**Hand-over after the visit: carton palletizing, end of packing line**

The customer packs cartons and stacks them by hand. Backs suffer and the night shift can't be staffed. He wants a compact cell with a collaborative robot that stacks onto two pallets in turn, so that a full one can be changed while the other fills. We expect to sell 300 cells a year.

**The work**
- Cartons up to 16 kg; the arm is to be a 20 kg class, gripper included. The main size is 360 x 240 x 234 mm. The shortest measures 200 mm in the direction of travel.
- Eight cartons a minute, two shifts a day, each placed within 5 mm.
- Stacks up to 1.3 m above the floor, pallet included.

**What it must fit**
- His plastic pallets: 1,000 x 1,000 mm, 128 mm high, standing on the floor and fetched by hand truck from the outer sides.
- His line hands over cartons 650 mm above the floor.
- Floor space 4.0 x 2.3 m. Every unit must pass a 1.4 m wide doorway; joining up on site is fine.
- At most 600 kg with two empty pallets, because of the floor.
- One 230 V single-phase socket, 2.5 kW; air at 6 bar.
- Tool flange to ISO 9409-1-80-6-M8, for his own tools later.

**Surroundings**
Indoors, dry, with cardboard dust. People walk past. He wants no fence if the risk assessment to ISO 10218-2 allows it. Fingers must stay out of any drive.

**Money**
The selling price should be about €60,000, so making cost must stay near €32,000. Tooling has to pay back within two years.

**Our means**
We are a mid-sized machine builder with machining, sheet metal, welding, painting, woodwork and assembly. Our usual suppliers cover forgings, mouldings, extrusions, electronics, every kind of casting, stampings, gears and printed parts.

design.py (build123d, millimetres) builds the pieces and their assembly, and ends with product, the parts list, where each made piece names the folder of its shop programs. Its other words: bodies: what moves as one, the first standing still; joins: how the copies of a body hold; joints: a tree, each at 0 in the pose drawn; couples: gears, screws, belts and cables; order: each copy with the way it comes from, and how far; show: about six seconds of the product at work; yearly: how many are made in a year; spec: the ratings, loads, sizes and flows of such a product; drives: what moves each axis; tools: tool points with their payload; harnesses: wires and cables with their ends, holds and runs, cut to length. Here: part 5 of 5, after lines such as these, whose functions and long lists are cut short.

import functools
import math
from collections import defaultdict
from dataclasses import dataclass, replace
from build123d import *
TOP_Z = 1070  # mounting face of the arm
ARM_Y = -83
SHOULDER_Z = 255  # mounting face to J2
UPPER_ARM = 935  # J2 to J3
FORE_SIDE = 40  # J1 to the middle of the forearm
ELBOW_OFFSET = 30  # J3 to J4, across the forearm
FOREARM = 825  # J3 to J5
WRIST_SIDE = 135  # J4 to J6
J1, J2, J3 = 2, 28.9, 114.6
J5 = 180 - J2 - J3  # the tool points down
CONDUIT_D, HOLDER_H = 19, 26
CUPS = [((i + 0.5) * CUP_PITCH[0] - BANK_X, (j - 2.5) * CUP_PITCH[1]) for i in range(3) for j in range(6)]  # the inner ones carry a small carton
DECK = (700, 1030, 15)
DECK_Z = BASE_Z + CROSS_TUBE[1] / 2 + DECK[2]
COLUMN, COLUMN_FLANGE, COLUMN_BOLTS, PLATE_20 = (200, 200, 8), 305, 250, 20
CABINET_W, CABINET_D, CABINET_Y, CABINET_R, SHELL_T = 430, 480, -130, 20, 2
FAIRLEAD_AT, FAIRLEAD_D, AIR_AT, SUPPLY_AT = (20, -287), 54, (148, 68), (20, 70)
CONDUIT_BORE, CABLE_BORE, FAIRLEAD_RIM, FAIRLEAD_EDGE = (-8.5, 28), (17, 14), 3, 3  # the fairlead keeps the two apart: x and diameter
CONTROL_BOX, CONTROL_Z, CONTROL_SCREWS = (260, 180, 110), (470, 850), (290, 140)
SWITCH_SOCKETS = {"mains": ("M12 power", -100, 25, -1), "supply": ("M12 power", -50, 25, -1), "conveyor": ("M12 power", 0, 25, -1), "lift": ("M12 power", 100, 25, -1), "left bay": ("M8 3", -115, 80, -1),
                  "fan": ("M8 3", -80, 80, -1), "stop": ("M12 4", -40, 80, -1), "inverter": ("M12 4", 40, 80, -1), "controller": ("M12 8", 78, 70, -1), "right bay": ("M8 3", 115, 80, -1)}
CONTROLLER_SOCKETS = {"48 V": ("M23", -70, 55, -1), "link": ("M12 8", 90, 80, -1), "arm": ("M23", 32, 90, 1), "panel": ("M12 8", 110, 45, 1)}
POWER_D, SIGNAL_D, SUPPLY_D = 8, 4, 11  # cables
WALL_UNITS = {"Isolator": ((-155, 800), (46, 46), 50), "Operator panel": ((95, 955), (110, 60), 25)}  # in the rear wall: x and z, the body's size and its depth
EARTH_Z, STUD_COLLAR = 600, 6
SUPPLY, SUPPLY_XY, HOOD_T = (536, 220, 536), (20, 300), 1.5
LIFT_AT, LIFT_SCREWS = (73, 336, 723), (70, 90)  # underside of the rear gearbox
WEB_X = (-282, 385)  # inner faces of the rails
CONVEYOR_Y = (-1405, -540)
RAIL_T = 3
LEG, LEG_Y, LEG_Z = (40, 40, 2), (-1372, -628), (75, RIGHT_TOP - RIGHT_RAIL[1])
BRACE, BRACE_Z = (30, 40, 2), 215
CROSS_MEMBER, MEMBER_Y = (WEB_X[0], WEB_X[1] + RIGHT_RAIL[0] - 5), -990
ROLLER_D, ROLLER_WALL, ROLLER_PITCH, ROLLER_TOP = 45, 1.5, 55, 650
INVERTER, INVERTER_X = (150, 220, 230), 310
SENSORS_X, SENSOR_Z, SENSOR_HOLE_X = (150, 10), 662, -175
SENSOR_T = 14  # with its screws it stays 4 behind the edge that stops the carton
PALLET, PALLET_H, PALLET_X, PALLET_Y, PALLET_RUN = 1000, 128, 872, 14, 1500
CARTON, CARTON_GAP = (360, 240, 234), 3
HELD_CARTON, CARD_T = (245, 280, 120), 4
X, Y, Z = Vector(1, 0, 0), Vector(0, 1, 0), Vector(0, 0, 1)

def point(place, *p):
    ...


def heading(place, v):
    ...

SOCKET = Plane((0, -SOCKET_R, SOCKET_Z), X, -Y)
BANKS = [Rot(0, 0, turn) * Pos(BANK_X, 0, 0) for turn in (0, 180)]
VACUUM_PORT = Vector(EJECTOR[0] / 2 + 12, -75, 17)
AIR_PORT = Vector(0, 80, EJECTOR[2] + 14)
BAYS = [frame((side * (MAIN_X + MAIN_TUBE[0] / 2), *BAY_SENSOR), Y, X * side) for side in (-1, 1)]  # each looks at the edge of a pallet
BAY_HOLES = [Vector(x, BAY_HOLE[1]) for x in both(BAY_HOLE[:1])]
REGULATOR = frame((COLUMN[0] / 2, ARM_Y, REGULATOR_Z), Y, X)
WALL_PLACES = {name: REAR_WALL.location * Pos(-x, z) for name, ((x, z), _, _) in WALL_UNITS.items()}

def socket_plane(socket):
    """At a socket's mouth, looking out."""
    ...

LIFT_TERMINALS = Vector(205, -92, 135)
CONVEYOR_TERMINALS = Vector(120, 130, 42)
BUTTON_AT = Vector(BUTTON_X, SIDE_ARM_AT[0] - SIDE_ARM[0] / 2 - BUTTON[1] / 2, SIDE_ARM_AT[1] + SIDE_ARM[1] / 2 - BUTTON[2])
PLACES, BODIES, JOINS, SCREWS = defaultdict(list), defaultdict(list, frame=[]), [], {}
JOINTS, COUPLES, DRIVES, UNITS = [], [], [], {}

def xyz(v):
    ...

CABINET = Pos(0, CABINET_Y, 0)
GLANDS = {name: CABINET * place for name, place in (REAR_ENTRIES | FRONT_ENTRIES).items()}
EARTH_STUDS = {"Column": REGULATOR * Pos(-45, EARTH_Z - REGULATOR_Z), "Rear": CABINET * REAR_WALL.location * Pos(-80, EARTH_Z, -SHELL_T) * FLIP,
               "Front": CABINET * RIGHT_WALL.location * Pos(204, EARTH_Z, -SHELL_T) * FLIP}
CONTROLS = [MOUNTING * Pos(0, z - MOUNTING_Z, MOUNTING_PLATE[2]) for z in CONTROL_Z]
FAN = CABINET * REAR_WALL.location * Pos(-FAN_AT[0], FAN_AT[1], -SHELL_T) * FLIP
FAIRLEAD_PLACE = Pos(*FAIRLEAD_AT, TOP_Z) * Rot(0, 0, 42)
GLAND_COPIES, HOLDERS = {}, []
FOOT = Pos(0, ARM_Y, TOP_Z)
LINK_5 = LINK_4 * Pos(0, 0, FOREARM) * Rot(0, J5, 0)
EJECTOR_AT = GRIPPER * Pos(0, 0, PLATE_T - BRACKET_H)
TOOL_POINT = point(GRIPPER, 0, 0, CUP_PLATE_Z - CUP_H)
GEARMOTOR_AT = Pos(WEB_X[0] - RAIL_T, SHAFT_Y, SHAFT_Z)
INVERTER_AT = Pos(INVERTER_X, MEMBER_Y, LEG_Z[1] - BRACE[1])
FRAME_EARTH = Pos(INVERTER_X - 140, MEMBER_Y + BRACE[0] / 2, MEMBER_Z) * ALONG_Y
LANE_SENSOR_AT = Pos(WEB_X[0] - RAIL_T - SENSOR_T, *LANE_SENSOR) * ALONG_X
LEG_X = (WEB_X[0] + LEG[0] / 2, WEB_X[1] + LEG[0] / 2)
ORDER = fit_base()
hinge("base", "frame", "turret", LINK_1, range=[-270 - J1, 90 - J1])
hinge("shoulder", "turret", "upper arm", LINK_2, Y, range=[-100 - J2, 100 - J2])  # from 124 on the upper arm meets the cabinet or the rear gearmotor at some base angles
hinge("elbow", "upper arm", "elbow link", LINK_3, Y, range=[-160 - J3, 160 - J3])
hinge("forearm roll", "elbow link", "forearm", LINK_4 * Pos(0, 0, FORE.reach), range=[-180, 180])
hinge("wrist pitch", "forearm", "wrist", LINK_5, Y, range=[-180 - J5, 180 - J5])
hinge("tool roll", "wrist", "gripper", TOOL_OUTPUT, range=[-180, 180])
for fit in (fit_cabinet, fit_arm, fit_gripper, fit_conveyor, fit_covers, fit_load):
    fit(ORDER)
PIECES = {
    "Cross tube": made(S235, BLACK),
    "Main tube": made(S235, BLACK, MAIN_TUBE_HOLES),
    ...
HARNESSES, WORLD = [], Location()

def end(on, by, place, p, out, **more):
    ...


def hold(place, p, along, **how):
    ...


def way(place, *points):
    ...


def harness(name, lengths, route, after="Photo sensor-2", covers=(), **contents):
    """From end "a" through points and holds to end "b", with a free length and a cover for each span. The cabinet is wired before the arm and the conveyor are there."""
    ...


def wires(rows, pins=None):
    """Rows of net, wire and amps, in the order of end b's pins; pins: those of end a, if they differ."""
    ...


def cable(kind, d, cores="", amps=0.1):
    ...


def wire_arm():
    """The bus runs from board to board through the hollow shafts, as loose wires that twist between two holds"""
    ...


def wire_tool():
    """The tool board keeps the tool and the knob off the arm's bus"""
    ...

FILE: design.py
def wire_cell():
    def socket(on, place, sockets):
        return lambda name: end(on, sockets[name][0], place * socket_plane(sockets[name]).location, (0, 0, 0), Z, fitted_in_place=True, keyed="coded inserts")

    box, control = socket("Switch box-1", CONTROLS[0], SWITCH_SOCKETS), socket("Controller-1", CONTROLS[1], CONTROLLER_SOCKETS)
    gland = lambda name: hold(GLANDS[name], (0, 0, 8), Z, by=GLAND_COPIES[name])
    inverter = lambda x, z: end("Inverter-1", "lead", INVERTER_AT, (x, INVERTER[1] / 2, z), Y)
    supply = lambda x: end("Power supply-1", "lead", Pos(*SUPPLY_XY, DECK_Z), (x, -SUPPLY[1] / 2, 360), -Y)
    isolator = lambda x: end("Isolator-1", "ferrule", CABINET * WALL_PLACES["Isolator"], (x, -WALL_UNITS["Isolator"][1][1] / 2, -35), -Y, row=[0, 1, 0], pitch=8)
    tie = lambda on, p, along: hold(WORLD, p, along, tie=on)
    mains = lambda amps: cable("3x1.5 cable", POWER_D, "L:brown N:blue PE:green-yellow", amps)
    sensor = cable("3x0.14 cable", SIGNAL_D, "+24V:brown 0V:blue SIGNAL:black", 0.05)
    rear, front, brace = CABINET_Y + CABINET_D / 2, CABINET_Y - CABINET_D / 2, BRACE_Z + BRACE[1] / 2

    route = [{"by": "open", "at": [-290, 470, DECK_Z + 6], "out": [0, -1, 0]}, (-290, 220, DECK_Z + 8), (-220, rear + 58, 185), gland("mains"), (-160, 55, 260), (-168, 70, 600), isolator(12)]
    harness("Mains", [460, 620], route, cables=mains(11))
    harness("Switched mains", [780], [isolator(-12), (-140, 70, 600), (-135, -20, 330), (-125, -140, 235), box("mains")], cables=mains(11))
    route = [end("Operator panel-1", "lead", CABINET * WALL_PLACES["Operator panel"], (-20, 0, -WALL_UNITS["Operator panel"][2]), -Z), (120, -40, 975), (120, -140, 1022), (114, -208, 1028), control("panel")]
    harness("Operator panel", [365], route, cables=cable("8x0.14 screened twisted pair cable", 5.5, "+24V:brown 0V:white START:grey RESET:pink TX+:yellow TX-:green RX+:orange RX-:violet", 0.2))
    bonds = {"Column": (245, [(185, -215, 535), (185, -165, 535), (120, -130, 545)]), "Rear": (580, [(195, -235, 500), (195, 40, 470), (100, 95, 510)]), "Front": (470, [(185, -240, 470), (195, 35, 520)])}
    for k, (name, (length, points)) in enumerate(bonds.items()):
        lug = end(f"Earth stud-{k + 1}", "ring M6", WORLD, point(EARTH_STUDS[name], 0, 0, STUD_COLLAR), -Z, row=xyz(heading(EARTH_STUDS[name], Z)))
        harness(name + " earth", [length], [end("Switch box-1", "lead", CONTROLS[0], (CONTROL_BOX[0] / 2, 60 - 30 * k, 40 + 25 * k), X), *points, lug], wires=wires([("PE", "2.5 mm2 green-yellow", 0)]))
    route = [box("supply"), (-90, -215, 265), (-185, -120, 330), (-150, 0, 700), gland("supply"), (-130, rear + 65, 730), (-200, rear + 35, 620), supply(-220)]
    harness("Supply feed", [810, 365], route, cables=mains(9))
    route = [supply(-20), (0, rear + 25, 580), (5, rear + 65, 1080), (12, rear + 15, 1150), hold(WORLD, (*SUPPLY_AT, TOP_Z + 8), Z, by="Conduit gland-1"),
             (0, 70, 990), (-150, 30, 850), (-192, -170, 660), (-130, -240, 620), control("48 V")]
    harness("48 V", [820, 820], route, cables=cable("3x4 cable", SUPPLY_D, "+48V:brown GND:blue PE:green-yellow", 20))
    route = [control("arm"), point(FAIRLEAD_PLACE, CABLE_BORE[0], 0, 0), (60, -275, TOP_Z + 50), (75, -225, TOP_Z + 55), end("Base connector-1", "mould", FOOT * SOCKET.location, (22, 0, 40), X)]
    # The earth wire is one of the hybrid cable's cores
    harness("Arm", [200], route, "@base joint", cables=[{"kind": "hybrid robot cable", "d": 9, "from": "a", "to": "b", "amps": 20}], wires=[["PE", "a.3", "b.3", "2.5 mm2 green-yellow", 0]])
    route = [box("controller"), (60, -300, 300), (90, -335, 400), (90, -325, 600), control("link")]
    harness("Safety link", [525], route, cables=cable("8x0.14 screened twisted pair cable", 5.5, "+24V:brown 0V:white STO1:orange STO2:violet CANH:yellow CANL:green RESET:grey STOPPING:pink", 0.5))
    route = [end("Fan-1", "lead", FAN, (-50, 60, 12), Y), (-65, 85, 690), (-115, 30, 540), (-195, -150, 380), (-120, -280, 290), box("fan")]
    harness("Fan", [890], route, cables=cable("2x0.25 cable", SIGNAL_D, "+24V:red 0V:black", 0.2))
    terminals = Vector(LIFT_AT) + LIFT_TERMINALS - Z * 45
    route = [box("lift"), (130, -205, 240), (190, -100, 260), (130, 30, 640), gland("lift"), (190, 170, 705), terminals - Z * 75, end("Rear gearmotor-1", "lead", WORLD, terminals, -Z)]
    harness("Rear gearmotor", [800, 290], route, cables=mains(3.5))
    for k, (name, side) in enumerate((("left bay", -1), ("right bay", 1))):
        through = [BAY_HOLES[k] + Z * (DECK_Z + z) for z in (15, -DECK[2])]
        route = [box(name), gland(name), (side * 170, front - 65, DECK_Z + 50), (side * 295, front - 45, DECK_Z + 45), *through, end(f"Photo sensor-{k + 1}", "lead", BAYS[k], (-31, 0, 10), -X)]
        harness(name.capitalize(), [205, 340], route, cables=sensor)
    control_line = cable("4x0.14 screened cable", SIGNAL_D, "STO:brown 0V:blue A:white B:black")
    for name, inside, x, y, cores in (("conveyor", 210, -50, -7, mains(2)), ("inverter", 160, -15, 7, control_line)):
        route = [box(name), gland(name), tie("Cross brace-2", (200 + x, LEG_Y[1] + y, brace + cores[0]["d"] / 2), X), inverter(x, -200)]
        harness(name.capitalize(), [inside, 335, 315], route, "@conveyor", cables=cores)
    route = [inverter(-50, -140), (50, -620, 340), (-150, -485, 440), end("Conveyor gearmotor-1", "lead", GEARMOTOR_AT, CONVEYOR_TERMINALS - Z * 20, -Z)]
    harness("Conveyor motor", [815], route, "@conveyor", cables=cable("4x0.75 screened cable", 7.5, "U:brown V:black W:grey PE:green-yellow", 1.4))
    route = [box("stop"), gland("stop"), (-200, LEG_Y[1], brace + 12), *[tie("Side brace-1", (LEG_X[0], y, brace + SIGNAL_D / 2), Y) for y in (-750, -1200)],
             tie("Leg-1", (WEB_X[0] + LEG[0] + SIGNAL_D / 2, LEG_Y[0], 420), Z), (-235, -1330, 465), (-300, -1270, 445), (-385, -1240, 465), end("Button box-1", "lead", WORLD, BUTTON_AT, -Z)]
    harness("Stop button", [160, 470, 460, 300, 335], route, "@conveyor", cables=cable("4x0.14 cable", SIGNAL_D, "S11:brown S12:white S21:blue S22:black"))
    for k, (on, x, lengths) in enumerate(zip(("Photo sensor-3", "Arrival sensor-1"), SENSORS_X, ([80, 1075], [72, 960]))):
        wall, z = CONVEYOR_Y[1], SENSOR_Z + 20 - 14 * k
        route = [end(on, "lead", WORLD, (x - 31, wall - 10, SENSOR_Z), -X), hold(WORLD, (x - 100, wall - SIGNAL_D / 2 - 0.2, z), X, by="tape", on="End stop-1"), (SENSOR_HOLE_X + 30, wall - 20, z),
                 (SENSOR_HOLE_X, wall, SENSOR_Z + 13 - 6 * k), (SENSOR_HOLE_X - 15, wall + 14, SENSOR_Z - 15), (-180, wall + 16, 500), (-100, wall - 20, 430), inverter(-50 + 35 * k, -60)]
        harness(on[:-2], lengths, route, "Sensor grommet-1", cables=sensor)
    route = [end("Photo sensor-4", "lead", LANE_SENSOR_AT, (-31, 0, SENSOR_T - 10), -X), hold(WORLD, (WEB_X[0] - RAIL_T - SIGNAL_D / 2 - 0.2, -760, 640), Y, by="tape", on="Left rail-1"),
             (-320, -920, 520), (-305, -970, 450), *[tie("Cross member-1", (x, MEMBER_Y, INVERTER_AT.position.Z - SIGNAL_D / 2), X) for x in (-170, 80)],
             end("Inverter-1", "lead", INVERTER_AT, (-INVERTER[0] / 2, -20, -40), -X)]
    harness("Lane sensor", [148, 455, 254, 170], route, "Sensor grommet-1", cables=sensor)
    lug = end("Earth stud-4", "ring M6", WORLD, point(FRAME_EARTH, 0, 0, STUD_COLLAR), -Z, row=[0, 1, 0])
    harness("Conveyor earth", [125], [end("Inverter-1", "lead", INVERTER_AT, (-INVERTER[0] / 2, 25, -75), -X), lug], "Sensor grommet-1", wires=wires([("PE", "2.5 mm2 green-yellow", 0)]))


def pipe_air():
    fitting = lambda on, place, p, out: end(on, "fitting", place, p, out)
    route = [fitting("Air inlet-1", WORLD, (*AIR_AT, TOP_Z - PLATE_20 - 8), -Z), (125, 45, 420), fitting("Air regulator-1", REGULATOR, (28, 0, 30), X)]
    harness("Air supply", [830], route, "Air inlet-1", cables=cable("blue PU hose", 8))
    # The conduit's end is held on the mounting plate. Its slack for the base and the shoulder lies in one bow behind the front panel, which draws it back through the fairlead.
    # The loops at the elbow and the wrist are plain bows, as long as the joints' whole ranges need
    inside, upper, elbow, wrist = (hold(place, (0, 0, HOLDER_H), X, by=name) for name, place in HOLDERS)
    route = [fitting("Air regulator-1", REGULATOR, (-28, 0, 30), -X), (150, -230, 300), (188, -310, 420), (195, -275, 590), (185, -225, 635), inside,
             (40, -235, 625), (-55, -305, 570), (-165, -335, 630), (-155, -335, 790), (-15, -315, 905), *way(FAIRLEAD_PLACE, (CONDUIT_BORE[0], 0, -60), (CONDUIT_BORE[0], 0, 15)),
             (35, -255, 1170), (115, -180, 1255), (165, -145, 1400), (115, -135, 1610), (175, -160, 1790), upper,
             (300, -110, 2060), (320, 0, 2080), (400, 30, 2060), (470, -10, 2010), elbow, (620, 0, 1680), wrist,
             (795, -50, 1400), (730, -70, 1320), (700, -130, 1380), (780, -150, 1450), (890, -146, 1440), fitting("Ejector-1", EJECTOR_AT, AIR_PORT, Z)]
    harness("Gripper air", [560, 1950, 580, 550, 680], route, "@gripper", [None] + ["conduit 14"] * 3 + ["spiral"], cables=cable("black PU hose", 8))
    for k, (bank, length) in enumerate(zip(BANKS, (295, 335))):
        side, place = heading(bank, X), PLACES["Vacuum fitting"][k]
        port = Vector(side.X * VACUUM_PORT.X, VACUUM_PORT.Y, VACUUM_PORT.Z)
        route = [fitting("Ejector-1", EJECTOR_AT, port, side), point(EJECTOR_AT, port + side * 50 + Z * 40), point(place, 10, -25, 95), fitting(f"Vacuum fitting-{k + 1}", place, (0, 0, 18), Z)]
        harness(f"Vacuum tube {k + 1}", [length], route, f"@cup bank {k + 1}", cables=cable("white PU hose", 8))


wire_arm()
wire_tool()
wire_cell()
pipe_air()


def reach(x, y, z, turn=0):
    side, drop = FORE_SIDE + WRIST_SIDE, LINK_5.position.Z - TOOL_POINT.Z
    out, up = math.sqrt(x**2 + (y - ARM_Y) ** 2 - side**2), z + drop - TOP_Z - SHOULDER_Z
    fore, far = math.hypot(FOREARM, ELBOW_OFFSET), math.hypot(out, up)
    base = (math.degrees(math.atan2(y - ARM_Y, x) + math.atan2(side, out)) + 270) % 360 - 270
    shoulder = math.degrees(math.atan2(out, up) - math.acos((UPPER_ARM**2 + far**2 - fore**2) / (2 * UPPER_ARM * far)))
    elbow = 180 - math.degrees(math.acos((UPPER_ARM**2 + fore**2 - far**2) / (2 * UPPER_ARM * fore)) + math.atan2(ELBOW_OFFSET, FOREARM))
    values = {"base": base - J1, "shoulder": shoulder - J2, "elbow": elbow - J3, "forearm roll": 0, "wrist pitch": 180 - shoulder - elbow - J5, "tool roll": turn - base + J1}
    return {joint: round(value, 1) for joint, value in values.items()}


PICK = (92, -800, ROLLER_TOP + HELD_CARTON[2] + 5)

product = {
    "name": "Cobot palletizing cell",
    "yearly": 300,
    "pieces": {name: piece if "bought" in piece else {"folder": name.lower().replace(" ", "_"), **piece} for name, piece in PIECES.items()},
    "bodies": BODIES,
    "joins": JOINS,
    "joints": JOINTS,
    "couples": COUPLES,
    "drives": DRIVES,
    "tools": [{"on": "Tool flange-1", "at": xyz(TOOL_POINT), "payload_kg": 16}],  # 20 kg with the gripper
    # 230 V, 11 A: Mains, isolator, switch box (breakers, filter); from its contactors to the power supply, the inverter and the rear gearmotor.
    # 48 V, 20 A, 40 A peak: power supply, 48 V, controller with its braking shunt and 20 A breaker, Arm, and the bus from board to board.
    #   The controller plans the moves within that. From the elbow on the bus has three pairs, behind a slow 15 A fuse on the elbow's board.
    #   Each joint's board drives its motor (J3) and its fused brake (J4) and reads its two encoders (J5), on its own 12 V and 3.3 V.
    #   The last one feeds the tool board (J6, 1 A fuse), which ends the CAN bus and makes 24 V for the tool socket and the knob.
    # 24 V, 2 A, from the switch box: fan, bay sensors, stop circuit, the controller's logic and the operator panel. The inverter feeds and reads the three sensors at the end stop.
    # The stop button opens both channels of the stop relay. The motors brake the arm, and 0.5 s later the relay drops the contactors and the safe torque off lines.
    #   Either line takes the supply from each board's gate drivers and opens its brake's circuit, whatever the processor does. The relay is reset at the operator panel.
    "harnesses": HARNESSES,
    "order": ORDER,
    "show": [
        {"move": reach(850, -450, 1400), "seconds": 0.8},
        {"move": {**reach(*PICK[:2], 1150), "conveyor": 440, "infeed": round(math.radians(440) * ROLLER_D / 2)}, "seconds": 1.1},
        {"move": reach(*PICK[:2], 880), "seconds": 0.4},
        {"move": reach(*PICK), "seconds": 0.3},
        {"move": reach(*PICK[:2], 880), "seconds": 0.3},
        {"move": reach(*PICK[:2], 1150), "seconds": 0.4},
        {"move": {**reach(0, -950, 1600, -45), "forearm roll": 20}, "seconds": 1.1},
        {"move": reach(-760, -180, 1650, -90), "seconds": 1.2},
        {"move": reach(-760, -180, PALLET_H + 5 * CARTON[2] + HELD_CARTON[2] + 3, -90), "seconds": 0.7},
        {"move": reach(-800, 150, 1700, -90), "seconds": 0.8},
    ],
    "spec": {"grams": 491000, "volts": 230, "watts": 2500, "mates": [["Tool flange-1", "PCD 80"]],
             # The 0.6 bar is a vacuum, which the ejector draws at each fitting
             "flows": [{"of": "air", "bar": 0.6, "in": xyz(point(PLACES["Suction cup"][k * len(CUPS)], 0, 0, -3)), "out": xyz(point(place, 0, 0, 15)), "bore": 3.5} for k, place in enumerate(PLACES["Vacuum fitting"])]},
}
